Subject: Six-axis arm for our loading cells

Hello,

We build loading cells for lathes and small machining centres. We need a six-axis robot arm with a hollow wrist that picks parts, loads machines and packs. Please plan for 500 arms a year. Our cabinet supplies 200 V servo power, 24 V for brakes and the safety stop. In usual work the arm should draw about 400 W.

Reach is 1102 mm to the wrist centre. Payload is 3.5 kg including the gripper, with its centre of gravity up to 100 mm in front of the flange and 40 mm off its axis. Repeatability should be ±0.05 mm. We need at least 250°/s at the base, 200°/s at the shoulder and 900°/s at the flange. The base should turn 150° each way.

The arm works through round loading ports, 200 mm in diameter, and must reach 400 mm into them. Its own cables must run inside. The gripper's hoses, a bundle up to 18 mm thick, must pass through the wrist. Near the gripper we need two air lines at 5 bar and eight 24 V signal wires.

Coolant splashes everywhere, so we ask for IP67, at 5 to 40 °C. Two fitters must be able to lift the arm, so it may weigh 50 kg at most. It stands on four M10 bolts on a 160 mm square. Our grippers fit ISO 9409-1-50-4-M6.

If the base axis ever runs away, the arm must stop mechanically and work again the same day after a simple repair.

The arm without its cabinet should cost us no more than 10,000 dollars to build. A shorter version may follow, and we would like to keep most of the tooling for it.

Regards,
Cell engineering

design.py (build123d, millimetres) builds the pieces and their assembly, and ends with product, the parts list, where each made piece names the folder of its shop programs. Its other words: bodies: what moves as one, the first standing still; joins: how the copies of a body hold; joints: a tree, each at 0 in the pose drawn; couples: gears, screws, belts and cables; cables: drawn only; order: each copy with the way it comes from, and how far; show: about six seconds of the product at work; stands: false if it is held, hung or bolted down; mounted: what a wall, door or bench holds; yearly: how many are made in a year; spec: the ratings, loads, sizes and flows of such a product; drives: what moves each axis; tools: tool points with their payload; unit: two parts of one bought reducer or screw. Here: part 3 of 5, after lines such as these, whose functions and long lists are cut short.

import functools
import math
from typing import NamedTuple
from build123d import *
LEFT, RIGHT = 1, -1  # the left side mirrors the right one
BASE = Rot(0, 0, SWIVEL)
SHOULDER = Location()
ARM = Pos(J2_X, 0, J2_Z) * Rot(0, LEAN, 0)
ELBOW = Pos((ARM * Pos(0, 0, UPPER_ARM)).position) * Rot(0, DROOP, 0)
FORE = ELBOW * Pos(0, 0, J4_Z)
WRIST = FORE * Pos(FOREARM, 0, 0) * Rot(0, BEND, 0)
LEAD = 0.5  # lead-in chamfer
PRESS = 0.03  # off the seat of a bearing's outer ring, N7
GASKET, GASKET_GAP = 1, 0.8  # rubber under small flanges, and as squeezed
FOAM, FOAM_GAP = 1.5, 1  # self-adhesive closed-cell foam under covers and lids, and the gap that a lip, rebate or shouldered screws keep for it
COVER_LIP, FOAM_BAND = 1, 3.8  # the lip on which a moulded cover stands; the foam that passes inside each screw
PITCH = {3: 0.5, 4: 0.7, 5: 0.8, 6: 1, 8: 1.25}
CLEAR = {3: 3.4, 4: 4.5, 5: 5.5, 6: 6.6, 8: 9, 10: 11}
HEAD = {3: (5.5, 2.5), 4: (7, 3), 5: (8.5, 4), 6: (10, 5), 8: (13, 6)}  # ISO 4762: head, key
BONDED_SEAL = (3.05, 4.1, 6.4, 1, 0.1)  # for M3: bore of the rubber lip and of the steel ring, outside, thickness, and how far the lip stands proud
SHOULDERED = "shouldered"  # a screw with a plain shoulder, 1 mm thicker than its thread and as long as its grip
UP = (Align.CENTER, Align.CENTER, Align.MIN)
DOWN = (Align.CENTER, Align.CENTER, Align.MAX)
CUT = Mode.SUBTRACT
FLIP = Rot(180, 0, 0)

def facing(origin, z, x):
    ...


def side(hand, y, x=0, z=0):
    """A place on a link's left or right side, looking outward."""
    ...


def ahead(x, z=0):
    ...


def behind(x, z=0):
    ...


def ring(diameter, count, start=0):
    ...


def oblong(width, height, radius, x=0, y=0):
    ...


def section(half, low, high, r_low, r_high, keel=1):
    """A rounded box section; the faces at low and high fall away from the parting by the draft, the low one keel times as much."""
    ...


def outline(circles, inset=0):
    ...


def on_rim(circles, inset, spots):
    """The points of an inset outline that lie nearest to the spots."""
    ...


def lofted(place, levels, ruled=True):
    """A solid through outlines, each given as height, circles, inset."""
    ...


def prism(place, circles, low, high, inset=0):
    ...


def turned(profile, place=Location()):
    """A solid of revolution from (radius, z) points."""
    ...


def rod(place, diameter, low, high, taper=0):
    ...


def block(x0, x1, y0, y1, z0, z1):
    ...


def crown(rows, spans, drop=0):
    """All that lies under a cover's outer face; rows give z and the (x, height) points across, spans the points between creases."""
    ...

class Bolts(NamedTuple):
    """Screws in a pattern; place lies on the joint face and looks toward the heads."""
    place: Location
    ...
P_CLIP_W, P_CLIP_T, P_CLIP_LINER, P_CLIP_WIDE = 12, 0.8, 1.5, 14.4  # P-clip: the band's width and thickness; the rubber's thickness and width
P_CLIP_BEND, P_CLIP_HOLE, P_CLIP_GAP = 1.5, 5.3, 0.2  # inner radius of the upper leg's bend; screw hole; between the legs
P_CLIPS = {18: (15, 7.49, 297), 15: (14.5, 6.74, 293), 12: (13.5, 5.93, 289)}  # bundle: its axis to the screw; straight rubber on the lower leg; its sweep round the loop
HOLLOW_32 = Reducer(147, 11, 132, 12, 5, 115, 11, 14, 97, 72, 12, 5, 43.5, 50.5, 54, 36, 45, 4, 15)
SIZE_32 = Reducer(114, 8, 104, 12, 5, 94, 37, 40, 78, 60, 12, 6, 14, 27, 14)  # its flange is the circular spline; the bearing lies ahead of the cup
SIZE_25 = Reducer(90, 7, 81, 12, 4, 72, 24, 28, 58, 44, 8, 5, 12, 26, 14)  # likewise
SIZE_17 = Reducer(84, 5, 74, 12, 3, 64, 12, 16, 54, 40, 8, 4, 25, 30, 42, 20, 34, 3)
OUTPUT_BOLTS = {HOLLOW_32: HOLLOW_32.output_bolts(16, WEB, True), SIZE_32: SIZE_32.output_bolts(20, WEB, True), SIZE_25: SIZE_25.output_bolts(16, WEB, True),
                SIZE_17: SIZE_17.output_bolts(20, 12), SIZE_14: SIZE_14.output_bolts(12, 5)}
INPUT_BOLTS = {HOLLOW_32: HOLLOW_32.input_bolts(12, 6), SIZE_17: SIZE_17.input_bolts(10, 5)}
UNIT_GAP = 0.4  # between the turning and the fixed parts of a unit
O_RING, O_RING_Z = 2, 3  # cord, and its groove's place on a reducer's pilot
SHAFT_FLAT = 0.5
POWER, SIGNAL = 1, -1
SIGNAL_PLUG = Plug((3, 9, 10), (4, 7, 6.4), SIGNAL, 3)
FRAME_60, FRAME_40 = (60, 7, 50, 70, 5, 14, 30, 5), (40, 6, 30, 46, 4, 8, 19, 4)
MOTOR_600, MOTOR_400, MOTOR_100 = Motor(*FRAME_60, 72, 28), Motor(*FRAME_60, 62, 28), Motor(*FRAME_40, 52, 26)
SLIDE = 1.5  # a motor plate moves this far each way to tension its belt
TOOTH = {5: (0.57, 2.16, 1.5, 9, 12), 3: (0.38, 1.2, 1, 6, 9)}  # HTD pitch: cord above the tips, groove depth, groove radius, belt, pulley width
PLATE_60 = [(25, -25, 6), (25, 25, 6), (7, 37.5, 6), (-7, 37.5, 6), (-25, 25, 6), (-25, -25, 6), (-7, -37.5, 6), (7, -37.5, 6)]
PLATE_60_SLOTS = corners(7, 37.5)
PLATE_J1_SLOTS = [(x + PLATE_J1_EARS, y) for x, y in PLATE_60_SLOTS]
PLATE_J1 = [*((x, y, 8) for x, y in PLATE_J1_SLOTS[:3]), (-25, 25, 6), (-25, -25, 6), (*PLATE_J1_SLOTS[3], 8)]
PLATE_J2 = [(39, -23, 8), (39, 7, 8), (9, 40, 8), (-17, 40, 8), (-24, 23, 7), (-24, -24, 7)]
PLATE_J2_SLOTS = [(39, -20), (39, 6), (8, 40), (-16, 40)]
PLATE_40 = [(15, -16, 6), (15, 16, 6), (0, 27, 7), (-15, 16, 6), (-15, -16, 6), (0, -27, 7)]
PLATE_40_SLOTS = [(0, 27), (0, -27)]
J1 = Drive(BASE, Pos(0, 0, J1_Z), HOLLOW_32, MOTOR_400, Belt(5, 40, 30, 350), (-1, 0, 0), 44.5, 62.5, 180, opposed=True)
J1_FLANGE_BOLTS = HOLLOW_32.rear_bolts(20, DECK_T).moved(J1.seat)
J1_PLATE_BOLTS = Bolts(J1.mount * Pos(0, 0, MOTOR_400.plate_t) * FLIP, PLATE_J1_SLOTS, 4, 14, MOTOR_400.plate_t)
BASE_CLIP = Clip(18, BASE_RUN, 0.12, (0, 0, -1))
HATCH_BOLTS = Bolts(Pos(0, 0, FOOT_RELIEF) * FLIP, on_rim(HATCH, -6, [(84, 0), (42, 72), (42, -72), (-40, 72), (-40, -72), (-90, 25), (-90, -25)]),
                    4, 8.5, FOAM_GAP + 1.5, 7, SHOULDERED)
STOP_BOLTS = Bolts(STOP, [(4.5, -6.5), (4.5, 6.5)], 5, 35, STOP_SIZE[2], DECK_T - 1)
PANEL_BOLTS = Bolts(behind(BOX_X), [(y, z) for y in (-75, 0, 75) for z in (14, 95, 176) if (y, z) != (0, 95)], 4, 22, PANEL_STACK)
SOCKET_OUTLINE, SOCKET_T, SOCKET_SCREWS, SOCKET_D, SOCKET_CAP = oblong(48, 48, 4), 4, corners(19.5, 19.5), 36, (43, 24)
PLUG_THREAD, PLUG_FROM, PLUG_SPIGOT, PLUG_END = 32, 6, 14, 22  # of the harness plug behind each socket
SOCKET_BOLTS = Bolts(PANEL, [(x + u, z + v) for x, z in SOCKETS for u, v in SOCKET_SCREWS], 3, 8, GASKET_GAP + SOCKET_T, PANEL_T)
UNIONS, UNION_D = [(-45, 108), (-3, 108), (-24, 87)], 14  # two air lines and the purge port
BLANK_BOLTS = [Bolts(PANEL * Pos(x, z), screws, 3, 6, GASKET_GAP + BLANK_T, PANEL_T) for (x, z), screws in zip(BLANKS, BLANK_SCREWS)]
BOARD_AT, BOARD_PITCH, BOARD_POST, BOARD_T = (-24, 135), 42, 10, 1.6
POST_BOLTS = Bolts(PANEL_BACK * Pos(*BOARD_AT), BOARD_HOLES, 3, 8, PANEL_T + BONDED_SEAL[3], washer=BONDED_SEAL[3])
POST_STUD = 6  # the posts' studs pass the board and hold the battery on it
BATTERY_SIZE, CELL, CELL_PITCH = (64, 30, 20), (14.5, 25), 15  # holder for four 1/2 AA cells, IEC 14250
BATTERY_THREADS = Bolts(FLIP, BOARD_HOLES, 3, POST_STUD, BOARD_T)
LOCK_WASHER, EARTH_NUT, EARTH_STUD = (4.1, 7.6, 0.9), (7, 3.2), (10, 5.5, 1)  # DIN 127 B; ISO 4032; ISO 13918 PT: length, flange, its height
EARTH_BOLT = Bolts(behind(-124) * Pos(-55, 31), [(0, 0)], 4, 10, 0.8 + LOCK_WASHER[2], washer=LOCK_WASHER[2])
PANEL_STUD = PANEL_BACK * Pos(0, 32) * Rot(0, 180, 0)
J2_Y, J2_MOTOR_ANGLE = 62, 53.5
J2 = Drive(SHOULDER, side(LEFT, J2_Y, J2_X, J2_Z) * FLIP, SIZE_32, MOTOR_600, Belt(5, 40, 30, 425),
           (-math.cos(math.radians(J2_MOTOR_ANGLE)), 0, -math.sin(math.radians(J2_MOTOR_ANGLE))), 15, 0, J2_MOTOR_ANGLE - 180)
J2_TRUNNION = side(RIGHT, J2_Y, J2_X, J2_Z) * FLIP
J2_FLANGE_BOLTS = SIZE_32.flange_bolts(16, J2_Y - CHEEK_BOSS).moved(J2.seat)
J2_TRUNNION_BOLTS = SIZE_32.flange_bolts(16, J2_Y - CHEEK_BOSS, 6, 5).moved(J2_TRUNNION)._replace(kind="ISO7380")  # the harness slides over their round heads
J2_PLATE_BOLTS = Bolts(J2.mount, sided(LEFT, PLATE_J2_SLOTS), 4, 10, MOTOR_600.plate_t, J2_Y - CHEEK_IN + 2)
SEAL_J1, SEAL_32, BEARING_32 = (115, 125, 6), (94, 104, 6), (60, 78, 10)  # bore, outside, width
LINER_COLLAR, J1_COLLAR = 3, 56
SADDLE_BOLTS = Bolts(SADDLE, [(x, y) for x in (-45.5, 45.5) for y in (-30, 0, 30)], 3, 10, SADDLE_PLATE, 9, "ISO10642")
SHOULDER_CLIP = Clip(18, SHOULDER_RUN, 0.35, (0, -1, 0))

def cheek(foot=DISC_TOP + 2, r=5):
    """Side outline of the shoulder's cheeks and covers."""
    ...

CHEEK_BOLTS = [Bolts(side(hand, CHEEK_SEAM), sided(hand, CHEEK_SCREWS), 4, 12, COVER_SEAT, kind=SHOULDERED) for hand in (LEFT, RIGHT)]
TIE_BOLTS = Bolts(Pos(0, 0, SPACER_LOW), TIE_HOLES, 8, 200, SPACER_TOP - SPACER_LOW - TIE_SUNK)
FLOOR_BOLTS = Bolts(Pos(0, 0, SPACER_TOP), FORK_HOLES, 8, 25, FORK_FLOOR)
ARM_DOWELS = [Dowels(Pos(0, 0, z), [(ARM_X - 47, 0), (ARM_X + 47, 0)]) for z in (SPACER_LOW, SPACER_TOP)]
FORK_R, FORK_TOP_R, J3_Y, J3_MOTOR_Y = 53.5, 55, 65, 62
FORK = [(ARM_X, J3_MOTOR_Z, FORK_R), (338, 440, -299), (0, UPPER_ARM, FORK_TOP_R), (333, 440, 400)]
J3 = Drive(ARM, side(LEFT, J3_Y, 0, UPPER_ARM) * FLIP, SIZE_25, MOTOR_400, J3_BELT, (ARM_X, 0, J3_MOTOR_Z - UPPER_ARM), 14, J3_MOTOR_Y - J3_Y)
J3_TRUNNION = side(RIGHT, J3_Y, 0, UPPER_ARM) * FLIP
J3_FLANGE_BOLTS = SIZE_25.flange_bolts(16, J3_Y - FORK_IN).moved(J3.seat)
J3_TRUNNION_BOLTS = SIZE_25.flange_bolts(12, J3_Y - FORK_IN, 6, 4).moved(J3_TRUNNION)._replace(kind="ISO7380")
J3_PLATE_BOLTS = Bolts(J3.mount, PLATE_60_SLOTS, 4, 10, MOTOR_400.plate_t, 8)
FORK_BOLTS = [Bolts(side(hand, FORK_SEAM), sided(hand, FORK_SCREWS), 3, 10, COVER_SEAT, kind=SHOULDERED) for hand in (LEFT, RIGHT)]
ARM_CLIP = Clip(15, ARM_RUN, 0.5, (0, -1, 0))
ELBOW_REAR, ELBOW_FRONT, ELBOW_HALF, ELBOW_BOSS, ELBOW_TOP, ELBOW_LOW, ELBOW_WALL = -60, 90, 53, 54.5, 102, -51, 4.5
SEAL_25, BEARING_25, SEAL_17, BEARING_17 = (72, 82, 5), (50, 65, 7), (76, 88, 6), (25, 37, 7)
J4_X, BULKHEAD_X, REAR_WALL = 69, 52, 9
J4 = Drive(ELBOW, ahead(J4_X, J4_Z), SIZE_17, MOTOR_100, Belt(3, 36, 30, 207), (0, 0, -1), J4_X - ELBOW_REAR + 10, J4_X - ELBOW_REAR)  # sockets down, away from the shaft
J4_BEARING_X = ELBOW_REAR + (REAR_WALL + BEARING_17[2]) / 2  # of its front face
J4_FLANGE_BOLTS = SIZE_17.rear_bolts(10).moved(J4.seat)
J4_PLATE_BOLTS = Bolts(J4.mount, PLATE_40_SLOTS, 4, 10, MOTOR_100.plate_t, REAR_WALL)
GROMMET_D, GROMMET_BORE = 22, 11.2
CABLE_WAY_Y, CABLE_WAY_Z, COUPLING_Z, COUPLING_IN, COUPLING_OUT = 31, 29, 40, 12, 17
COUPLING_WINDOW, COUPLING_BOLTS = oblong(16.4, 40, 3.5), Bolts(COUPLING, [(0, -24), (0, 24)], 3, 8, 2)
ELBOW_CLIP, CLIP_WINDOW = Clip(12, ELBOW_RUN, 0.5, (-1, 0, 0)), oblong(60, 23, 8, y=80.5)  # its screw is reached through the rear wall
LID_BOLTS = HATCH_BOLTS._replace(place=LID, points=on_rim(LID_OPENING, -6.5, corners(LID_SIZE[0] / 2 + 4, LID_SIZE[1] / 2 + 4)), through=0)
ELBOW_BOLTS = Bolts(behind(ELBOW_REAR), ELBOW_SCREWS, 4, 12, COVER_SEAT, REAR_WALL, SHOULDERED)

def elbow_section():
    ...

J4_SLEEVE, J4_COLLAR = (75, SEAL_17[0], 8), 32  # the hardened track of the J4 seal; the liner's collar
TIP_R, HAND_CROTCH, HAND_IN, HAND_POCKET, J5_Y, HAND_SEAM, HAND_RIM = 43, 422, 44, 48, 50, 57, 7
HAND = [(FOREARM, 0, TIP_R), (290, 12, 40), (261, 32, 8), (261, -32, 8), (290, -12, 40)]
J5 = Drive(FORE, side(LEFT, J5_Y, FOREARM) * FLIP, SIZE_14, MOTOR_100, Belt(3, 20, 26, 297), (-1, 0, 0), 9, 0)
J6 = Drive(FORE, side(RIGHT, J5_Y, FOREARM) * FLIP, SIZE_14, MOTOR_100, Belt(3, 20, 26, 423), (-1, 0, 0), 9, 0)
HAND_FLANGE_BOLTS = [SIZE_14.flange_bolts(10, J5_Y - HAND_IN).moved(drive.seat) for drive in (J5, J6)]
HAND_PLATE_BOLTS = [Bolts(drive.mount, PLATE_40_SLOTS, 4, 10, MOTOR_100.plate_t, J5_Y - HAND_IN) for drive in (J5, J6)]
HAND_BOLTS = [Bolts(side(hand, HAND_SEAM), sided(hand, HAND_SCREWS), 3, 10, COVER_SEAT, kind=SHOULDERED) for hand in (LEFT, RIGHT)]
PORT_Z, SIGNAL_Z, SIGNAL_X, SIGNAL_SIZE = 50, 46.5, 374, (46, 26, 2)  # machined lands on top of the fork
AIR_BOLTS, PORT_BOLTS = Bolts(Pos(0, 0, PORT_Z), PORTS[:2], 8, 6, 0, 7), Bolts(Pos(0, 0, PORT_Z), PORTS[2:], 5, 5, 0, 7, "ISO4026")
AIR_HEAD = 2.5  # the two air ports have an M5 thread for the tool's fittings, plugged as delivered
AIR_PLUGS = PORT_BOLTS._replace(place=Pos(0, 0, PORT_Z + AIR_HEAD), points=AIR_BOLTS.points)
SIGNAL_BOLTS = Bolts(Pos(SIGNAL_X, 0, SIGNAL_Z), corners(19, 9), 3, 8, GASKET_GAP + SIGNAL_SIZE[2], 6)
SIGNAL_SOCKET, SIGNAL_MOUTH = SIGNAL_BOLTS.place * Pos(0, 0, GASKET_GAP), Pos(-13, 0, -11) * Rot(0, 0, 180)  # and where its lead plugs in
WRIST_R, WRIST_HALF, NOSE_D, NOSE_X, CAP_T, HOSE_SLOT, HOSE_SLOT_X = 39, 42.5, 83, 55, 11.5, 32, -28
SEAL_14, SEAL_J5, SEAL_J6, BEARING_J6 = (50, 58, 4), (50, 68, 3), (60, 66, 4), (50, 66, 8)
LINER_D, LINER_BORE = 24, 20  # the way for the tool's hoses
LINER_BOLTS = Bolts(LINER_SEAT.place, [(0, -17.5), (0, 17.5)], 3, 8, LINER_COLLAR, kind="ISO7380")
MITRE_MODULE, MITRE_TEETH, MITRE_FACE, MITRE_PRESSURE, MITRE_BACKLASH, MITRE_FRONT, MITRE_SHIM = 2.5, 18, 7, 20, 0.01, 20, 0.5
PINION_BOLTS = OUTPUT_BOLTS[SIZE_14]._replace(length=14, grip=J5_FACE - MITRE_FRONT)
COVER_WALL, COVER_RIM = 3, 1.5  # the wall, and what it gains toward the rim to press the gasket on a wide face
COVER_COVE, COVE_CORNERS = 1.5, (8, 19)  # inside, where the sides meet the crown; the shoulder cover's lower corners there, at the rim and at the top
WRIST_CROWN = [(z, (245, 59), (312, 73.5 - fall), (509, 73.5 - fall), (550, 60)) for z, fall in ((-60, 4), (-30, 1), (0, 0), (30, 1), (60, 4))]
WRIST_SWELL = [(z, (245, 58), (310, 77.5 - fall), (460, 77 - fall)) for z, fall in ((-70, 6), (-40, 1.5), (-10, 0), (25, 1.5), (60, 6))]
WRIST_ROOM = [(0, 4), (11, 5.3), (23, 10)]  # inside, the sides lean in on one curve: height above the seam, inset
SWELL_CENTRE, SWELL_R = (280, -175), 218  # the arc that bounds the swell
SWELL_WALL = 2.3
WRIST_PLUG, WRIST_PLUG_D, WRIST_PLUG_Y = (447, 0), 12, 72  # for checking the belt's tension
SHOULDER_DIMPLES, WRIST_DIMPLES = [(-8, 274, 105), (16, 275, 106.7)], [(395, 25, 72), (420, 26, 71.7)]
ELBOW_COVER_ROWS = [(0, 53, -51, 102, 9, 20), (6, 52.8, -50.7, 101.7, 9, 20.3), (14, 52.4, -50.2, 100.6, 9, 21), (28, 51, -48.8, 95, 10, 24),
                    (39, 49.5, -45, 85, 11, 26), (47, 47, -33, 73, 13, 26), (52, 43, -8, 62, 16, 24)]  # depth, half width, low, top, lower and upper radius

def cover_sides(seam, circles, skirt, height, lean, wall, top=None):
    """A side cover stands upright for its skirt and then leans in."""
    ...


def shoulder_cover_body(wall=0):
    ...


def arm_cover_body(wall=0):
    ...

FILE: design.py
def wrist_cover_body(wall=0):
    with BuildPart() as swell:
        add(rod(side(RIGHT, 72 - wall, *SWELL_CENTRE) * Rot(0, 0, -90), 2 * (SWELL_R + 20 - wall / 2), -20, 10, 1))
        add(crown(WRIST_SWELL, ((0, 1), (1, 2)), min(wall, SWELL_WALL)), mode=Mode.INTERSECT)
        step = Compound(swell.edges(Select.NEW))
    with BuildPart() as body:
        add([crown(WRIST_CROWN, ((0, 1), (1, 2), (2, 3)), wall), swell.part])
        if wall:
            add(lofted(side(RIGHT, HAND_SEAM), [(height, HAND, inset) for height, inset in WRIST_ROOM], False), mode=Mode.INTERSECT)
            fillet(body.edges(Select.NEW) + body.edges().filter_by(lambda edge: step.distance_to(edge @ 0.5) < 0.01), COVER_COVE)
        else:
            add(cover_sides(HAND_SEAM, HAND, 2, 22, 7, wall), mode=Mode.INTERSECT)
    return body.part


def elbow_cover_body(wall=0):
    rows = [(-1, *ELBOW_COVER_ROWS[0][1:])] * bool(wall) + ELBOW_COVER_ROWS[bool(wall):]
    place, crest, gain = behind(ELBOW_REAR - FOAM_GAP), rows[-1][0], COVER_RIM * bool(wall)
    return lofted(place, [(depth - wall * (depth / crest) ** 2, section(*row), wall * (1 - 0.4 * (depth / crest) ** 4) + gain * max(0, 1 - (depth / 30) ** 2))
                          for depth, *row in rows], False)


def screw_wells(bolts, rim):
    """The scallops in which a cover's screws sit, open to the rim, and the walls that stand round them inside."""
    head, wells, walls = bolts.m + 0.5, [], []
    for (x, y), spot, (u, v) in zip(bolts.points, bolts.spots(), on_rim(rim, -6, bolts.points)):
        scallop = [(0, 0, head), (u - x, v - y, head + 4)]
        wells += [rod(spot, bolts.hole, 0, bolts.grip + 1, -0.025), lofted(spot, [(bolts.grip, scallop, 0), (60, scallop, -1.2)])]
        walls.append(lofted(spot, [(-1, scallop, -2.2), (60, scallop, -3.6)]))
    return wells, walls


def dimples(spots):
    return [rod(side(RIGHT, y, x, z), 7, 0, 6, -0.2) for x, z, y in spots]


COVERS = {"shoulder": (shoulder_cover_body, cheek(), CHEEK_BOLTS[1], SHOULDER_DIMPLES), "arm": (arm_cover_body, FORK, FORK_BOLTS[1], []),
          "wrist": (wrist_cover_body, HAND, HAND_BOLTS[1], WRIST_DIMPLES), "elbow": (elbow_cover_body, elbow_section(), ELBOW_BOLTS, [])}


def cover_tools(name):
    """Outer body, room, and what the mould's cavity leaves out of the one and its core out of the other."""
    body, rim, bolts, marks = COVERS[name]
    wells, walls = screw_wells(bolts, rim)
    outside, inside = wells + dimples(marks), walls
    if name == "wrist":
        place = side(RIGHT, WRIST_PLUG_Y, *WRIST_PLUG)
        outside.append(turned([(0, -2), (WRIST_PLUG_D / 2, -2), (WRIST_PLUG_D / 2 + 0.1, 0), (10, 0), (16, 3), (0, 3)], place))
        inside.append(turned([(0, -2), (10.5, -2), (16.5, 1), (0, 1)], place))
    return body(), body(COVER_WALL - 0.5 * (name == "wrist")), outside, inside


def cover_lip(name):
    """It stands on the casting round the gasket, and so sets the squeeze."""
    _, rim, bolts, _ = COVERS[name]
    outer, inner = (lofted(bolts.place, [(0, rim, foot), (FOAM_GAP, rim, top)]) for foot, top in ((0.1, 0.04), (COVER_LIP - 0.06, COVER_LIP)))
    return outer - inner


@functools.cache
def cover(name, hand=RIGHT):
    if hand == LEFT:
        return cover(name).mirror(Plane.XZ)
    body, room, outside, inside = cover_tools(name)
    with BuildPart() as shell:
        add(body)
        add(room.cut(*inside), mode=CUT)
        add(outside, mode=CUT)
        add(cover_lip(name))
    return shell.part


def make_right_shoulder_cover():
    return cover("shoulder")


def make_left_shoulder_cover():
    return cover("shoulder", LEFT)


def make_right_arm_cover():
    return cover("arm")


def make_left_arm_cover():
    return cover("arm", LEFT)


def make_right_wrist_cover():
    return cover("wrist")


def make_left_wrist_cover():
    return cover("wrist", LEFT)


def make_elbow_cover():
    return cover("elbow")


# ---------------------------------------------------------------- drive parts made in the shop
TRUNNIONS = {"J2": (SIZE_32, BEARING_32, J2_TRUNNION_BOLTS, 23), "J3": (SIZE_25, BEARING_25, J3_TRUNNION_BOLTS, 18)}  # unit opposite, bearing, screws, its place
GROOVE = (1.5, 2.6)  # of an O-ring on a pilot: depth, width
SLIP = 0.01  # off the radius of a pilot that slides into an H7 bore
FLOAT = 1  # a support bearing's inner ring slides on its journal, this far from the shoulder, so the reducer alone locates the link
TRUNNION_SLIP = 0.02  # off the radii; the trunnions are hard anodised all over, for the seal's lip and the sliding ring
TRUNNION_MOUTH = 3  # chamfer of the hollow, where the harness's loop runs in
BEARING_LINER = (17, 23, 4)  # 6703, in the J4 pulley; it carries the rear end of the liner
J4_LIP_D, J4_LIP_T = 21.4, 1  # its outer ring is shut in between this lip of the pulley and the end of the shaft
LINER_BEARING_Z = TOOTH[3][4] - J4_LIP_T - BEARING_LINER[2]
J4_SHAFT_D, J4_SHAFT_END, J4_HUB_D, J4_HUB = 27.5, J4.pulley_z + LINER_BEARING_Z - 0.5, 33, 11

J4_SET_SCREW = Bolts(facing((J4_HUB_D / 2, 0, -J4_HUB / 2), (1, 0, 0), (0, 1, 0)), [(0, 0)], 4, 4, 0, 4, "ISO4026")


def trunnion_profile(axis):
    unit, (bore, _, width), bolts, seat = TRUNNIONS[axis]
    flange, pilot, journal, way, end = unit.flange_d / 2, unit.body_d / 2 - TRUNNION_SLIP, bore / 2 - TRUNNION_SLIP, bore / 2 - 4, seat + width
    return [(pilot - 5 + TRUNNION_MOUTH, -bolts.grip), (flange - LEAD, -bolts.grip), (flange, LEAD - bolts.grip), (flange, 0), (pilot, 0), (pilot, seat - FLOAT - 1),
            (pilot - LEAD, seat - FLOAT), (journal, seat - FLOAT), (journal, end - LEAD), (journal - LEAD, end),
            (way + 1.5, end), (way, end - 1.5), (way, seat - 4), (way + 2, seat - 6), (pilot - 5, seat - 6), (pilot - 5, TRUNNION_MOUTH - bolts.grip)]


def o_ring_groove(unit, z):
    low, r, half = unit.body_d / 2 - GROOVE[0], unit.body_d / 2 + 1, GROOVE[1] / 2
    return turned([(low, z - half), (r, z - half), (r, z + half), (low, z + half)])


def trunnion(axis):
    unit, _, bolts, _ = TRUNNIONS[axis]
    with BuildPart() as sleeve:
        add(turned(trunnion_profile(axis)))
        add(o_ring_groove(unit, O_RING_Z), mode=CUT)
        with Locations([(x, -y) for x, y in bolts.points]):
            Hole(CLEAR[bolts.m] / 2)
    return sleeve.part


def make_j2_trunnion():
    return trunnion("J2")


def make_j3_trunnion():
    return trunnion("J3")


def tip_radius(pitch, teeth):
    return round(teeth * pitch / (2 * math.pi) - TOOTH[pitch][0], 2)


def grooves(pitch, teeth, low, high):
    _, depth, radius, *_ = TOOTH[pitch]
    with BuildSketch(Plane.XY.offset(low)) as slots:
        with PolarLocations(tip_radius(pitch, teeth) - depth + radius + 0.5, teeth):
            SlotCenterToCenter(1, 2 * radius)
    return [Solid.extrude(face, (0, 0, high - low)) for face in slots.sketch.faces()]


HOLLOW_TIP, J4_TIP = tip_radius(5, J1.belt.large), tip_radius(3, J4.belt.large)
HOLLOW_WEB = HOLLOW_32.end - J1.pulley_z  # the J1 pulley reaches back over the reducer's input
HOLLOW_PULLEY = [(HOLLOW_32.bore / 2, HOLLOW_WEB), (HOLLOW_32.in_d / 2, HOLLOW_WEB), (HOLLOW_32.in_d / 2, 0.3), (HOLLOW_32.in_d / 2 + 0.3, 0), (HOLLOW_TIP + 2.5, 0),
                 (HOLLOW_TIP + 2.5, 1), (HOLLOW_TIP, 1), (HOLLOW_TIP, TOOTH[5][4]), (HOLLOW_32.bore / 2, TOOTH[5][4])]
LINER_RACE = (BEARING_LINER[1] - PRESS / 2) / 2
J4_PULLEY = [(BEARING_17[0] / 2, 0.3 - J4_HUB), (BEARING_17[0] / 2 + 0.3, -J4_HUB), (14.2, -J4_HUB), (14.2, 1 - J4_HUB), (J4_HUB_D / 2, 1 - J4_HUB),
             (J4_HUB_D / 2, 0), (J4_TIP + 2, 0), (J4_TIP + 2, 1), (J4_TIP, 1), (J4_TIP, TOOTH[3][4]), (J4_LIP_D / 2 + 0.3, TOOTH[3][4]),
             (J4_LIP_D / 2, TOOTH[3][4] - 0.3), (J4_LIP_D / 2, TOOTH[3][4] - J4_LIP_T), (LINER_RACE, TOOTH[3][4] - J4_LIP_T),
             (LINER_RACE, LINER_BEARING_Z + 0.3), (LINER_RACE + 0.3, LINER_BEARING_Z), (BEARING_17[0] / 2, LINER_BEARING_Z)]
J4_BEARING_Z, J4_JOURNAL = J4_X - J4_BEARING_X, BEARING_17[0] + PRESS / 2  # the inner ring, round which the belt's load turns, sits tight: m5
J4_SHAFT = [(SIZE_17.bore / 2, SIZE_17.end), (SIZE_17.in_d / 2, SIZE_17.end), (SIZE_17.in_d / 2, SIZE_17.end - 1.7), (SIZE_17.in_d / 2 + 0.3, SIZE_17.end - 2),
            (23, SIZE_17.end - 2), (23, SIZE_17.end + INPUT_BOLTS[SIZE_17].grip), (J4_SHAFT_D / 2, SIZE_17.end + INPUT_BOLTS[SIZE_17].grip),
            (J4_SHAFT_D / 2, J4_BEARING_Z), (J4_JOURNAL / 2, J4_BEARING_Z), (J4_JOURNAL / 2, J4_BEARING_Z + BEARING_17[2] - LEAD),
            (BEARING_17[0] / 2 - SLIP, J4_BEARING_Z + BEARING_17[2]), (BEARING_17[0] / 2 - SLIP, J4_SHAFT_END - LEAD),
            (BEARING_17[0] / 2 - LEAD, J4_SHAFT_END), (SIZE_17.bore / 2, J4_SHAFT_END)]


def make_hollow_pulley():
    with BuildPart() as pulley:
        add(turned(HOLLOW_PULLEY))
        add(grooves(5, J1.belt.large, 1, TOOTH[5][4]), mode=CUT)
        with Locations(INPUT_BOLTS[HOLLOW_32].points):
            Hole(CLEAR[4] / 2)
    return pulley.part


def make_j4_pulley():
    with BuildPart() as pulley:
        add(turned(J4_PULLEY))
        add(grooves(3, J4.belt.large, 1, TOOTH[3][4]) + J4_SET_SCREW.tapped(), mode=CUT)
    return pulley.part


def make_j4_drive_shaft():
    with BuildPart() as shaft:
        add(turned(J4_SHAFT))
        with Locations(INPUT_BOLTS[SIZE_17].points):
            Hole(CLEAR[3] / 2)
    return shaft.part


def liner_profile(collar, outside, bore, length, journal=0, barb=0):
    """A cable liner hangs down from the underside of its collar; both mouths are flared."""
    end, step = (journal or outside) / 2, BEARING_LINER[2] + J4_LIP_T + 2 + FLOAT - length
    flare, catch = round((end - bore / 2) / 2.5, 1), LINER_CATCH - length
    return [(bore / 2 + 1.5, LINER_COLLAR), (collar / 2, LINER_COLLAR), (collar / 2, 0), (outside / 2, 0), *[(outside / 2, step), (end, step)] * bool(journal),
            *[(end, catch), (end + barb, catch - barb)] * bool(barb),
            (end, flare / 2 - length), (end - flare / 2, -length), (bore / 2 + flare, -length), (bore / 2, flare - length), (bore / 2, LINER_COLLAR - 1.5)]


LINER_PRESS = 0.08
LINER_BARB, LINER_CATCH = 0.3, 3.3  # a barb all round snaps into the chamfer at a trunnion's inner end: its height, and its foot from the liner's end
LINERS = {"J1": (J1_COLLAR + LINER_PRESS, 34, 30, 80),  # collar, outside, bore, length, journal, barb
          "J2": (60, BEARING_32[0] - 8 + LINER_PRESS, 46, 18, 0, LINER_BARB), "J3": (50, BEARING_25[0] - 8 + LINER_PRESS, 36, 15, 0, LINER_BARB),
          "J4": (J4_COLLAR + LINER_PRESS, 18, 15, 166, BEARING_LINER[0] - 0.06), "Wrist": (44, LINER_D + LINER_PRESS, LINER_BORE, 86)}
LINER_FLATS = HOSE_SLOT - 2


def liner(axis):
    with BuildPart() as tube:
        add(turned(liner_profile(*LINERS[axis])))
    return tube.part


def make_j1_liner():
    return liner("J1")


def make_j2_liner():
    return liner("J2")


def make_j3_liner():
    return liner("J3")


def make_j4_liner():
    return liner("J4")


def make_wrist_liner():
    with BuildPart() as tube:
        add(liner("Wrist"))
        Box(LINER_FLATS, 100, 200, mode=Mode.INTERSECT)
        with Locations(LINER_BOLTS.points):
            Cylinder(CLEAR[3] / 2, LINER_COLLAR, align=UP, mode=CUT)
    return tube.part


def motor_plate(motor, circles, slots, angle=0):
    with BuildPart() as plate:
        add(prism(Location(), circles, 0, motor.plate_t))
        Hole(motor.pilot / 2 + 0.2)
        with BuildSketch():
            with Locations(slots):
                SlotCenterToCenter(2 * SLIDE, CLEAR[4], rotation=angle)
        extrude(amount=motor.plate_t, mode=CUT)
        add(motor.bolts.tapped(), mode=CUT)
    return plate.part


def make_j1_motor_plate():
    return motor_plate(MOTOR_400, PLATE_J1, PLATE_J1_SLOTS)


def make_large_motor_plate():
    return motor_plate(MOTOR_400, PLATE_60, PLATE_60_SLOTS)


def make_j2_motor_plate():
    return motor_plate(MOTOR_600, PLATE_J2, PLATE_J2_SLOTS, J2_MOTOR_ANGLE)


def make_small_motor_plate():
    return motor_plate(MOTOR_100, PLATE_40, PLATE_40_SLOTS)


# ---------------------------------------------------------------- bought parts
RING_TERMINAL_HOLE = 4.3  # hole in the ring
RING_TERMINAL_B = 8.5  # ring's outer diameter
RING_TERMINAL_T = 0.8  # ring thickness
RING_TERMINAL_F = 7.8  # from the stud's axis to the sleeve
RING_TERMINAL_H = 10.5  # sleeve length
RING_TERMINAL_BARREL = 4.0  # barrel's outer diameter; its bore is BARREL - 2 T
RING_TERMINAL_BARRELL = 4.8  # barrel length
RING_TERMINAL_SLEEVE = 4.9  # sleeve diameter before crimping
EARTH_TERMINALS = [place * Rot(0, 0, 90) for place in (EARTH_BOLT.place, PANEL_STUD * Pos(0, 0, EARTH_STUD[2] + EARTH_NUT[1]))]
PARALLEL_KEY_B = 5  # width
PARALLEL_KEY_H = 5  # height
PARALLEL_KEY_L, MOTOR_KEY_L = 12, 22  # length over the round ends, on a reducer's input and on a motor
PARALLEL_KEY_CHAMFER = 0.3  # chamfer of the long edges
KEY_FLOOR, KEY_ROOF = 4, 9.3  # DIN 6885 keyways of a 14 mm shaft and its hub, from the axis
MOTOR_KEY, *INPUT_KEYS = (facing((-KEY_FLOOR, 0, z), (-1, 0, 0), (0, 0, 1)) for z in (17.5, 6.5 - SIZE_32.end, 6.5 - SIZE_25.end))
INPUT_KEY = dict(zip((SIZE_32, SIZE_25), INPUT_KEYS))
KEYED = {**{f"J{k + 1} rotor": (f"Motor key-{k + 1}", drive.link * drive.rotor * MOTOR_KEY) for k, drive in enumerate((J1, J2, J3))},
         **{f"J{k + 2} input": (f"Key-{k + 1}", drive.link * drive.input * INPUT_KEY[drive.unit]) for k, drive in enumerate((J2, J3))}}


def hexagon(across, low, high):
    return Solid.extrude(Face(Wire.make_polygon([(x, y, low) for x, y in ring(across / math.cos(math.radians(30)), 6)])), (0, 0, high - low))


@functools.cache
def make_screw(kind, m, length, grip=0):
    head, key = HEAD[m]
    r, tip = m / 2, [(0, -length), (m / 2 - 0.1 * m, -length), (m / 2, 0.1 * m - length)]
    profile, top, key = {"ISO4762": ([(r, 0), (head / 2, 0), (head / 2, 0.9 * m), (0.45 * head, m), (0, m)], m, key),
                         "ISO7380": ([(r, 0), (0.9 * m, 0), (0.9 * m, 0.1 * m), (0.72 * m, 0.38 * m), (0.42 * m, 0.55 * m), (0, 0.55 * m)], 0.55 * m, 0.6 * m),
                         "ISO10642": ([(r, -0.62 * m), (1.12 * m, 0), (0, 0)], 0, 0.625 * m),
                         SHOULDERED: ([(r, -grip), (r + 0.5, -grip), (r + 0.5, 0), (m, 0), (m, 0.45 * m), (0.9 * m, 0.55 * m), (0, 0.55 * m)], 0.55 * m, key - 0.5),
                         "ISO4026": ([(r, 0), (0, 0)], 0, m / 2)}[kind]
    with BuildPart() as screw:
        add(turned(tip + profile))
        add(hexagon(key, top - 0.45 * m, top), mode=CUT)
    return screw.part


def make_ring(bore, outside, thickness):
    """A washer or a sleeve."""
    with BuildPart() as washer:
        Cylinder(outside / 2, thickness, align=UP)
        Hole(bore / 2)
    return washer.part


def make_earth_stud():
    length, flange, height = EARTH_STUD
    with BuildPart() as stud:
        add([rod(Location(), flange, 0, height), rod(Location(), EARTH_BOLT.m, 0, length)])
    return stud.part


def make_earth_nut():
    with BuildPart() as nut:
        add(hexagon(EARTH_NUT[0], 0, EARTH_NUT[1]))
        Hole(EARTH_BOLT.m / 2)
    return nut.part


def make_dowel(pin=ARM_DOWELS[0]):
    with BuildPart() as dowel:
        Cylinder(pin.d / 2, pin.length, align=UP)
        chamfer(dowel.edges().filter_by(GeomType.CIRCLE), pin.d / 10)
    return dowel.part


def make_parallel_key_key(length=PARALLEL_KEY_L):
    with BuildPart() as key:
        with BuildSketch():
            SlotOverall(length, PARALLEL_KEY_B)
        extrude(amount=PARALLEL_KEY_H)
        chamfer(key.faces().sort_by(Axis.Z)[0].edges() + key.faces().sort_by(Axis.Z)[-1].edges(), PARALLEL_KEY_CHAMFER)
    return key.part


def keyway(place, length=PARALLEL_KEY_L):
    reach = (length - PARALLEL_KEY_B) / 2
    return prism(place, [(x, 0, PARALLEL_KEY_B / 2) for x in (-reach, reach)], 0, PARALLEL_KEY_H)


def make_bearing_ring(size, outer):
    bore, outside, width = size
    race, ball = bore + 0.31 * (outside - bore), 0.24 * (outside - bore)
    with BuildPart() as race_ring:
        Cylinder((outside if outer else race) / 2, width, align=UP)
        Hole((race + 0.5 if outer else bore) / 2)
        chamfer(race_ring.edges().filter_by(GeomType.CIRCLE), 0.3)
        with Locations((0, 0, width / 2)):
            Torus(race / 2 + 0.3 * ball, ball / 2 + 0.03 * (not outer), mode=Mode.ADD if outer else CUT)
    return race_ring.part


def make_lip_seal(size):
    r, outer, width = size[0] / 2, size[1] / 2, size[2]
    with BuildPart() as seal:
        add(turned([(r + 0.6, 0), (outer - 0.3, 0), (outer, 0.3), (outer, width), (outer - 1, width), (outer - 1, 1), (r + 1.4, 1), (r + 1, 0.85 * width),
                    (r - 0.1, 0.7 * width), (r + 0.6, 0.4 * width)]))
    return seal.part


def make_twin_lip_seal(size):
    """Its main lip looks down, at the grease, and a second lip keeps water out."""
    r, outer, width = size[0] / 2, size[1] / 2, size[2]
    with BuildPart() as seal:
        add(turned([(outer - 1, 0), (outer - 0.3, 0), (outer, 0.3), (outer, width), (r + 0.4, width), (r - 0.1, 0.9 * width), (r + 0.6, 0.65 * width),
                    (r - 0.1, 0.3 * width), (r + 1, 0.15 * width), (r + 1.4, width - 1), (outer - 1, width - 1)]))
    return seal.part


def make_bonded_seal(part):
    lip, bore, outside, thickness, proud = BONDED_SEAL
    if part == "ring":
        return make_ring(bore, outside, thickness)
    with BuildPart() as seal:
        add(turned([(lip / 2, -proud), (bore / 2, 0), (bore / 2, thickness), (lip / 2, thickness + proud)]))
    return seal.part


def make_cord_ring(bore, cord=O_RING):
    with BuildPart() as o_ring:
        Torus((bore + cord) / 2, cord / 2)
    return o_ring.part


def groove_z(drive):
    return -drive.unit.flange_t - O_RING_Z if drive in (J1, J4) else O_RING_Z


def make_o_ring(drive):
    with BuildPart() as cord:
        Torus(drive.unit.body_d / 2 - O_RING / 4, O_RING / 2)
    return cord.part


def input_profile(unit):
    """Input shaft with the wave generator on it."""
    inner, cam = unit.bore / 2, 0.36 * unit.body_d
    shaft = inner + 3 if unit.bore else unit.in_d / 2
    top = unit.face - 1 if unit.bore else unit.nose / 2
    return [(inner, -unit.end), (unit.in_d / 2, -unit.end), (unit.in_d / 2, -unit.flange_t), (cam, -unit.flange_t), (cam, -1), (shaft, -1), (shaft, top),
            (inner, top)]


def make_reducer_housing(drive):
    unit, z = drive.unit, groove_z(drive)
    shaft = input_profile(unit)
    with BuildPart() as housing:
        with Locations((0, 0, -unit.rear)):
            Cylinder(unit.body_d / 2, unit.rear + unit.nose, align=UP)
        chamfer(housing.edges().filter_by(GeomType.CIRCLE), LEAD)
        Cylinder(unit.flange_d / 2, unit.flange_t, align=DOWN)
        with Locations(unit.rear_bolts(0).points):
            Hole(CLEAR[unit.m] / 2)
        add(o_ring_groove(unit, z), mode=CUT)
        if drive is J6:  # the J5 support bearing slides on its nose, g6
            r = unit.body_d / 2
            add(turned([(r - SLIP, J5_Y - HAND_IN), (r + 1, J5_Y - HAND_IN), (r + 1, unit.nose), (r - SLIP, unit.nose)]), mode=CUT)
        add([rod(Location(), unit.in_d + 2 * UNIT_GAP, -unit.end, 0), rod(Location(), 2 * (shaft[3][0] + UNIT_GAP), -unit.flange_t - UNIT_GAP, 0),
             rod(Location(), unit.out_d + 2 * UNIT_GAP, -0.6, unit.face)], mode=CUT)
    return housing.part


def make_reducer_output(drive):
    unit = drive.unit
    (shaft, top), bolts = input_profile(unit)[-2], OUTPUT_BOLTS[unit]
    with BuildPart() as output:
        Cylinder(unit.out_d / 2, unit.face, align=UP)
        chamfer(output.edges().filter_by(GeomType.CIRCLE), LEAD)
        add(rod(Location(), 2 * (shaft + UNIT_GAP), 0, unit.face if unit.bore else top + UNIT_GAP), mode=CUT)
        add([rod(spot, bolts.m, -bolts.thread, 0) for spot in bolts.spots()], mode=CUT)
    return output.part


def make_reducer_input(drive):
    unit = drive.unit
    with BuildPart() as shaft:
        add(turned(input_profile(unit)))
        if unit.bore:
            add([rod(spot, unit.in_m, -INPUT_BOLTS[unit].thread, 0) for spot in INPUT_BOLTS[unit].spots()], mode=CUT)
        else:
            add(block(unit.in_d / 2 - SHAFT_FLAT, unit.in_d, -9, 9, -unit.end, -unit.rear - 1), mode=CUT)
        if unit in INPUT_KEY:
            add(keyway(INPUT_KEY[unit]), mode=CUT)
    return shaft.part


def rotor_profile(motor):
    """Shaft, magnet rotor and brake disc."""
    r, core, disc = motor.shaft_d / 2, 0.27 * motor.square, motor.stator + motor.brake / 2
    return [(0, motor.shaft), (r, motor.shaft), (r, -motor.flange_t - 4), (core, -motor.flange_t - 4), (core, 4 - motor.stator), (r, 4 - motor.stator),
            (r, 2 - disc), (core, 2 - disc), (core, -2 - disc), (r, -2 - disc), (r, 8 - motor.length), (0, 8 - motor.length)]


def motor_case(motor, top, bottom):
    flats = motor.pcd - HEAD[motor.m][0] - 1
    with BuildPart() as case:
        with BuildSketch(Plane.XY.offset(top)):
            Rectangle(motor.square, motor.square)
            Rectangle(flats, flats, rotation=45, mode=Mode.INTERSECT)
        extrude(amount=bottom - top)
        Hole(motor.shaft_d / 2 + UNIT_GAP)
    return case.part


def make_motor_stator(motor):
    with BuildPart() as stator:
        add(motor_case(motor, 0, -motor.stator))
        add([prism(Location(), oblong(motor.square, motor.square, motor.square / 10), -motor.flange_t, 0), rod(Location(), motor.pilot, 0, 2.5)])
        Hole(motor.shaft_d / 2 + UNIT_GAP)
        add([rod(Location(), 0.54 * motor.square + 2 * UNIT_GAP, 3 - motor.stator, -motor.flange_t - 3),
             *(rod(spot, CLEAR[motor.m], 0, motor.flange_t) for spot in motor.bolts.spots())], mode=CUT)
    return stator.part


def make_motor_brake(motor):
    middle = -motor.stator - motor.brake / 2
    with BuildPart() as brake:
        add(motor_case(motor, -motor.stator, -motor.stator - motor.brake))
        add(rod(Location(), 0.54 * motor.square + 2, middle - 2 - UNIT_GAP, middle + 2 + UNIT_GAP), mode=CUT)
    return brake.part


def plug_nose(plug, grip=0):
    length, width, height = plug.nose
    y, z = width / 2 - grip, height / 2 - grip
    return block(-length, 0, -y, y, -z, z) + block(-length, 0, -0.8, 0.8, 0, (height / 2 + 1) * plug.rib)


def make_motor_plug(plug):
    length, width, height = plug.body
    with BuildPart() as housing:
        add([block(0, length, -width / 2, width / 2, -height / 2, height / 2), plug_nose(plug)])
    return housing.part


def make_motor_encoder(motor):
    with BuildPart() as encoder:
        add(rod(Location(), 0.72 * motor.square, -motor.length, motor.encoder - motor.length))
        chamfer(encoder.edges().sort_by(Axis.Z)[0], 1.5)
        split(bisect_by=Plane.YZ.offset(motor.socket(POWER)[0]), keep=Keep.BOTTOM)
        for kind in (POWER, SIGNAL):
            (x, y, z), (_, width, height) = motor.socket(kind), motor.plug(kind).body
            add(block(0, x, y - width / 2, y + width / 2, z - height / 2 - 0.5, z + height / 2 + 0.5))
            add(plug_nose(motor.plug(kind), PRESS).moved(Pos(x, y, z)), mode=CUT)
        add(rod(Location(), motor.shaft_d + 2 * UNIT_GAP, 7 - motor.length, 0), mode=CUT)
    return encoder.part


def make_motor_rotor(motor):
    with BuildPart() as rotor:
        add(turned(rotor_profile(motor)))
        add(block(motor.shaft_d / 2 - SHAFT_FLAT, motor.shaft_d, -9, 9, 6, motor.shaft), mode=CUT)
        if motor.square == FRAME_60[0]:
            add(keyway(MOTOR_KEY, MOTOR_KEY_L), mode=CUT)
    return rotor.part


def set_screw(pitch):
    """The set screw of a stock pulley, on the flat of its shaft."""
    m, length, shaft = {5: (4, 6, FRAME_60[5]), 3: (3, 4, FRAME_40[5])}[pitch]
    return Bolts(facing((shaft / 2 - SHAFT_FLAT + length, 0, TOOTH[pitch][4] / 2), (1, 0, 0), (0, 1, 0)), [(0, 0)], m, length, 0, length - SHAFT_FLAT,
                 "ISO4026")


def make_pulley(pitch, teeth, flanges=2):
    """The reducers' pulleys have one flange, so that a belt slides on and off."""
    tip, width, screw = tip_radius(pitch, teeth), TOOTH[pitch][4], set_screw(pitch)
    bore = screw.place.position.X - screw.through
    with BuildPart() as pulley:
        Cylinder(tip, width, align=UP)
        add(grooves(pitch, teeth, 0, width) + [rod(screw.place, screw.m, -screw.length - 2, 20)], mode=CUT)
        with Locations([(0, 0, 0), (0, 0, width - 1)][:flanges]):
            Cylinder(tip + 2.5, 1, align=UP)
        Hole(bore)
        if pitch == 5:
            add(block(-KEY_ROOF, 0, -PARALLEL_KEY_B / 2, PARALLEL_KEY_B / 2, 0, width), mode=CUT)
    return pulley.part


def make_belt(belt):
    cord, depth, radius, width, _ = TOOTH[belt.pitch]
    tooth = [(-0.9 * radius, -cord), (-0.45 * radius, 0.3 - cord - depth), (0.45 * radius, 0.3 - cord - depth), (0.9 * radius, -cord)]
    inside = [(*belt.point((k + 0.5) * belt.pitch + u, out + 0.04), -width / 2) for k in range(belt.length // belt.pitch) for u, out in tooth]
    back = [(0, 0, belt.radius(belt.large) + 0.24 * belt.pitch), (belt.centres, 0, belt.radius(belt.small) + 0.24 * belt.pitch)]
    with BuildPart() as band:
        extrude(Face(outline(back).moved(Pos(0, 0, -width / 2)), [Wire.make_polygon(inside)]), width, dir=(0, 0, 1))
    return band.part


def make_board_post():
    r, pitch, across = POST_BOLTS.m / 2, PITCH[POST_BOLTS.m], 5.5
    with BuildPart() as post:
        Cylinder(0.59 * across, BOARD_POST, align=UP)
        chamfer(post.edges().filter_by(GeomType.CIRCLE), 0.08 * across)  # turned ends, which cut the hexagon's corners
        with BuildSketch():
            RegularPolygon(across / 2, 6, major_radius=False, rotation=30)
        extrude(amount=BOARD_POST, mode=Mode.INTERSECT)
        with Locations((0, 0, BOARD_POST)):
            Cylinder(r, POST_STUD, align=DOWN, mode=CUT)
        Cylinder(r - 0.65 * pitch, 1.5 * pitch, align=DOWN)  # undercut
        with Locations((0, 0, -1.5 * pitch)):
            Cylinder(r, POST_STUD - 1.5 * pitch, align=DOWN)
        chamfer(post.edges().group_by(Axis.Z)[0], 0.6 * pitch)
    return post.part


def make_elbow_socket():
    with BuildPart() as socket:
        add([prism(Location(), oblong(18, 56, 4), 0, COUPLING_BOLTS.grip), prism(Location(), COUPLING_WINDOW, -COUPLING_IN, 0, 0.2)])
        add(prism(Location(), COUPLING_WINDOW, -4, COUPLING_BOLTS.grip, 1.5 + PRESS), mode=CUT)
        with Locations(COUPLING_BOLTS.points):
            Hole(COUPLING_BOLTS.hole / 2)
    return socket.part


def make_elbow_plug():
    with BuildPart() as plug:
        add([prism(Location(), COUPLING_WINDOW, COUPLING_BOLTS.grip, COUPLING_OUT, 0.2), prism(Location(), COUPLING_WINDOW, -4, COUPLING_OUT, 1.5)])
    return plug.part


def make_grommet(wall):
    r, bore = GROMMET_D / 2, GROMMET_BORE / 2
    with BuildPart() as grommet:
        add(turned([(bore, -1.5), (r + 2.5, -1.5), (r + 2.5, 0), (r, 0), (r, wall), (r + 2.5, wall), (r + 2.5, wall + 1.5), (bore, wall + 1.5)]))
    return grommet.part


def make_battery():
    length, width, height = BATTERY_SIZE
    with BuildPart() as pack:
        Box(length, width, height / 2 + 2, align=UP)
        with Locations((0, 0, height - CELL[0] / 2)), GridLocations(CELL_PITCH, 0, 4, 1):
            Cylinder(CELL[0] / 2, CELL[1], rotation=(90, 0, 0))
        with Locations(BATTERY_THREADS.points):
            Cylinder(BATTERY_THREADS.m / 2, BATTERY_THREADS.thread, align=UP, mode=CUT)
    return pack.part


def make_socket():
    with BuildPart() as socket:
        add([prism(Location(), SOCKET_OUTLINE, 0, SOCKET_T), rod(Location(), SOCKET_D, -PLUG_FROM, 0), rod(Location(), PLUG_THREAD, -PLUG_SPIGOT, 0),
             rod(Location(), 38, 0, 21)])
        with Locations(SOCKET_SCREWS):
            Hole(CLEAR[3] / 2)
        add(rod(Location(), 33, 8, 21), mode=CUT)
    return socket.part


def make_harness_plug():
    nut, thread = SOCKET_D / 2, PLUG_THREAD / 2
    with BuildPart() as plug:
        add(turned([(thread, -PLUG_FROM - 0.5), (nut, -PLUG_FROM - 0.5), (nut, -PLUG_SPIGOT - 2), (15, -PLUG_SPIGOT - 3), (15, -PLUG_END), (0, -PLUG_END),
                    (0, -PLUG_SPIGOT), (thread, -PLUG_SPIGOT)]))
    return plug.part


def make_socket_cap():
    r, top = SOCKET_CAP[0] / 2, SOCKET_CAP[1]
    with BuildPart() as cap:
        add(turned([(19, 7), (r, 7), (r, top - 1.5), (r - 1.5, top), (0, top), (0, 21), (19, 21)]))
    return cap.part


def make_union():
    with BuildPart() as union:
        add([hexagon(19, 0, 4), rod(Location(), UNION_D, -18 - GASKET_GAP, 7), rod(Location(), 11, 7, 10)])
        add([rod(Location(), 6, -2, 10), rod(Location(), 4, -20, 0)], mode=CUT)
    return union.part


def make_union_nut():
    with BuildPart() as nut:
        add(hexagon(17, -4, 0))
        Hole(UNION_D / 2)
    return nut.part


def make_air_plug():
    with BuildPart() as plug:
        add(turned([(0, -2), (3, -2), (3, 22), (4, 29), (4, 33), (2.5, 35), (0, 35)]))
    return plug.part


def make_air_port():
    with BuildPart() as port:
        add([hexagon(10, 0, AIR_HEAD), rod(Location(), AIR_BOLTS.m, -AIR_BOLTS.length, 0), rod(Location(), 3, -12, 0)])
        add(rod(Pos(0, 0, AIR_HEAD), AIR_PLUGS.m, -AIR_PLUGS.length - 1.5, 0), mode=CUT)
        Hole(1)
    return port.part


def make_signal_socket():
    with BuildPart() as socket:
        add([prism(Location(), oblong(*SIGNAL_SIZE[:2], 4), 0, SIGNAL_SIZE[2]), prism(Location(), oblong(26, 14, 3.5), -17, 5)])
        add([prism(Location(), oblong(23, 11, 3), 2, 5), plug_nose(SIGNAL_PLUG, PRESS).moved(SIGNAL_MOUTH)], mode=CUT)
        with Locations(SIGNAL_BOLTS.points):
            Hole(CLEAR[3] / 2)
    return socket.part


def make_p_clip_band(d):
    r, b = d / 2 + P_CLIP_LINER + P_CLIP_T / 2, P_CLIP_BEND + P_CLIP_T / 2  # to the middle of the band: the loop, the upper leg's bend
    zl, zu = r + P_CLIP_T / 2, 1.5 * P_CLIP_T + P_CLIP_GAP
    fall = math.asin((zl - zu - b) / (r + b))
    xb, deg, screw = (r + b) * math.cos(fall), math.degrees(fall), P_CLIPS[d][0]
    end = screw + P_CLIP_W / 2
    with BuildPart() as band:
        with BuildLine(Plane.XZ) as path:
            Line((end, P_CLIP_T / 2), (0, P_CLIP_T / 2))
            CenterArc((0, zl), r, -90, -270 - deg)
            CenterArc((xb, zu + b), b, 180 - deg, 90 + deg)
            Line((xb, zu), (end, zu))
        with BuildSketch(Plane(origin=(end, 0, P_CLIP_T / 2), x_dir=(0, 1, 0), z_dir=(-1, 0, 0))):
            Rectangle(P_CLIP_W, P_CLIP_T)
        sweep(path=path.line)
        with Locations((screw, 0)):
            Cylinder(P_CLIP_HOLE / 2, 10, mode=CUT)
        fillet(band.edges().filter_by(Axis.Z).group_by(Axis.X)[-1], 0.4 * P_CLIP_W)  # the legs' rounded ends
    return band.part


def make_p_clip_liner(d):
    _, run, arc = P_CLIPS[d]
    with BuildPart() as rubber:
        with BuildSketch(Plane.YZ) as channel:  # a channel that grips the band's edges
            with Locations((0, (P_CLIP_T + P_CLIP_LINER - 0.8) / 2)):
                Rectangle(P_CLIP_WIDE, P_CLIP_T + P_CLIP_LINER + 0.8)
            with Locations((0, P_CLIP_T / 2)):
                Rectangle(P_CLIP_W + 0.1, P_CLIP_T + 0.1, mode=CUT)
            with Locations((0, -0.5)):
                Rectangle(P_CLIP_W - 4, 1.2, mode=CUT)
        extrude(amount=run)
        revolve(channel.sketch, axis=Axis((0, 0, d / 2 + P_CLIP_LINER + P_CLIP_T), (0, 1, 0)), revolution_arc=arc)
        split(bisect_by=Plane.XY)  # the screw presses the lips flat on the face below
    return rubber.part


def make_ring_terminal_terminal():
    with BuildPart() as terminal:
        with BuildSketch():
            Circle(RING_TERMINAL_B / 2)
            with Locations((RING_TERMINAL_F / 2 - 0.1, 0)):
                Rectangle(RING_TERMINAL_F - 0.2, 0.85 * RING_TERMINAL_BARREL)  # the neck, which runs into the barrel
            Circle(RING_TERMINAL_HOLE / 2, mode=Mode.SUBTRACT)
        extrude(amount=RING_TERMINAL_T)
        with BuildSketch(Plane.YZ.offset(RING_TERMINAL_F - 0.8)):
            with Locations((0, RING_TERMINAL_BARREL / 2)):
                Circle(RING_TERMINAL_BARREL / 2)
                Circle(RING_TERMINAL_BARREL / 2 - RING_TERMINAL_T, mode=Mode.SUBTRACT)
        extrude(amount=RING_TERMINAL_BARRELL)
    return terminal.part


def make_ring_terminal_sleeve():
    with BuildPart() as sleeve:
        with BuildSketch(Plane.YZ.offset(RING_TERMINAL_F)):
            with Locations((0, RING_TERMINAL_BARREL / 2)):
                Circle(RING_TERMINAL_SLEEVE / 2)
                Circle(RING_TERMINAL_BARREL / 2 + 0.03, mode=Mode.SUBTRACT)
        extrude(amount=RING_TERMINAL_H)
        fillet(sleeve.edges().filter_by(GeomType.CIRCLE).group_by(Axis.X)[-1].sort_by(SortBy.RADIUS)[-1], 0.2)
    return sleeve.part


def make_hole_plug(diameter, wall):
    """Its barb catches behind the wall."""
    r, tip = diameter / 2, -wall - 2.5
    with BuildPart() as plug:
        add(turned([(r - 1.5, tip), (r - 0.3, tip), (r + 0.5, -wall - 0.5), (r + 0.5, -wall - 0.1), (r, -wall), (r, 0), (r + 1.5, 0), (r + 1.5, 0.6),
                    (r - 1, 1.4),
                    (0, 1.4), (0, 0), (r - 1.5, 0)]))
    return plug.part


# ---------------------------------------------------------------- places
DRIVES = {"J1": J1, "J2": J2, "J3": J3, "J4": J4, "J5": J5, "J6": J6}
CARRIER = {"J1": "base", "J2": "shoulder", "J3": "upper arm", "J4": "elbow", "J5": "forearm", "J6": "forearm"}
DRIVEN = {"J1": "shoulder", "J2": "upper arm", "J3": "elbow", "J4": "forearm", "J5": "wrist", "J6": "J6 pinion"}

PINION = WRIST * side(RIGHT, 0) * Rot(0, 0, 180 / MITRE_TEETH)
OUTPUT = {"J1": SHOULDER * J1.seat, "J2": ARM * side(LEFT, J2_Y) * FLIP, "J3": ELBOW * side(LEFT, J3_Y) * FLIP, "J4": FORE * ahead(J4_X),
          "J5": WRIST * side(LEFT, J5_Y) * FLIP, "J6": PINION * Pos(0, 0, J5_Y) * FLIP}
SQUEEZE = (GASKET_GAP - GASKET) / 2
J2_LINER, J3_LINER = (place * Pos(0, 0, TRUNNIONS[axis][3] - 6) * FLIP for axis, place in (("J2", J2_TRUNNION), ("J3", J3_TRUNNION)))
CAP_RING_ID = BEARING_J6[1] - 2.5


def floor_of(seat, step=0):
    return seat.place * Pos(0, 0, -seat.steps[step][1])


def side_gaskets(link, seam, sheet):
    return [link * side(RIGHT, y) * sheet for y in (-seam - FOAM, seam)]


SCREWS = {  # name: body, frame, patterns
    "Hatch screw": ("base", BASE, HATCH_BOLTS), "Stop screw": ("base", BASE, STOP_BOLTS), "Panel screw": ("base", BASE, PANEL_BOLTS),
    "Socket screw": ("base", BASE, SOCKET_BOLTS), "Blank screw": ("base", BASE, *BLANK_BOLTS), "Post screw": ("base", BASE, POST_BOLTS),
    "Earth screw": ("base", BASE, EARTH_BOLT), "Elbow lid screw": ("elbow", ELBOW, LID_BOLTS),
    "Base clip screw": ("base", BASE, BASE_CLIP.bolt), "Shoulder clip screw": ("shoulder", SHOULDER, SHOULDER_CLIP.bolt),
    "Arm clip screw": ("upper arm", ARM, ARM_CLIP.bolt), "Elbow clip screw": ("elbow", ELBOW, ELBOW_CLIP.bolt),
    "J1 flange screw": ("base", BASE, J1_FLANGE_BOLTS), "J2 flange screw": ("shoulder", SHOULDER, J2_FLANGE_BOLTS),
    "J3 flange screw": ("upper arm", ARM, J3_FLANGE_BOLTS), "J4 flange screw": ("elbow", ELBOW, J4_FLANGE_BOLTS),
    "J5 flange screw": ("forearm", FORE, HAND_FLANGE_BOLTS[0]), "J6 flange screw": ("forearm", FORE, HAND_FLANGE_BOLTS[1]),
    "J1 plate screw": ("base", BASE, J1_PLATE_BOLTS), "J2 plate screw": ("shoulder", SHOULDER, J2_PLATE_BOLTS),
    "J3 plate screw": ("upper arm", ARM, J3_PLATE_BOLTS), "J4 plate screw": ("elbow", ELBOW, J4_PLATE_BOLTS),
    "J5 plate screw": ("forearm", FORE, HAND_PLATE_BOLTS[0]), "J6 plate screw": ("forearm", FORE, HAND_PLATE_BOLTS[1]),
    **{f"{axis} output screw": (DRIVEN[axis], OUTPUT[axis], PINION_BOLTS if axis == "J6" else OUTPUT_BOLTS[drive.unit]) for axis, drive in DRIVES.items()},
    **{f"{axis} motor screw": (CARRIER[axis], drive.link * drive.mount, drive.motor.bolts) for axis, drive in DRIVES.items()},
    **{f"{axis} motor set screw": (f"{axis} rotor", drive.link * drive.small, set_screw(drive.belt.pitch)) for axis, drive in DRIVES.items()},
    **{f"{axis} input screw": (f"{axis} input", drive.link * drive.input, INPUT_BOLTS[drive.unit]) for axis, drive in DRIVES.items() if drive.unit.bore},
    **{f"{axis} input set screw": (f"{axis} input", drive.link * drive.large, set_screw(drive.belt.pitch)) for axis,
       drive in DRIVES.items() if not drive.unit.bore},
    "J4 pulley set screw": ("J4 input", ELBOW * J4.large, J4_SET_SCREW),
    "J2 trunnion screw": ("shoulder", SHOULDER, J2_TRUNNION_BOLTS), "J3 trunnion screw": ("upper arm", ARM, J3_TRUNNION_BOLTS),
    "Saddle screw": ("shoulder", SHOULDER, SADDLE_BOLTS), "Tie bolt": ("upper arm", ARM, TIE_BOLTS), "Arm fork screw": ("upper arm", ARM, FLOOR_BOLTS),
    "Left shoulder cover screw": ("shoulder", SHOULDER, CHEEK_BOLTS[0]), "Right shoulder cover screw": ("shoulder", SHOULDER, CHEEK_BOLTS[1]),
    "Left arm cover screw": ("upper arm", ARM, FORK_BOLTS[0]), "Right arm cover screw": ("upper arm", ARM, FORK_BOLTS[1]),
    "Left wrist cover screw": ("forearm", FORE, HAND_BOLTS[0]), "Right wrist cover screw": ("forearm", FORE, HAND_BOLTS[1]),
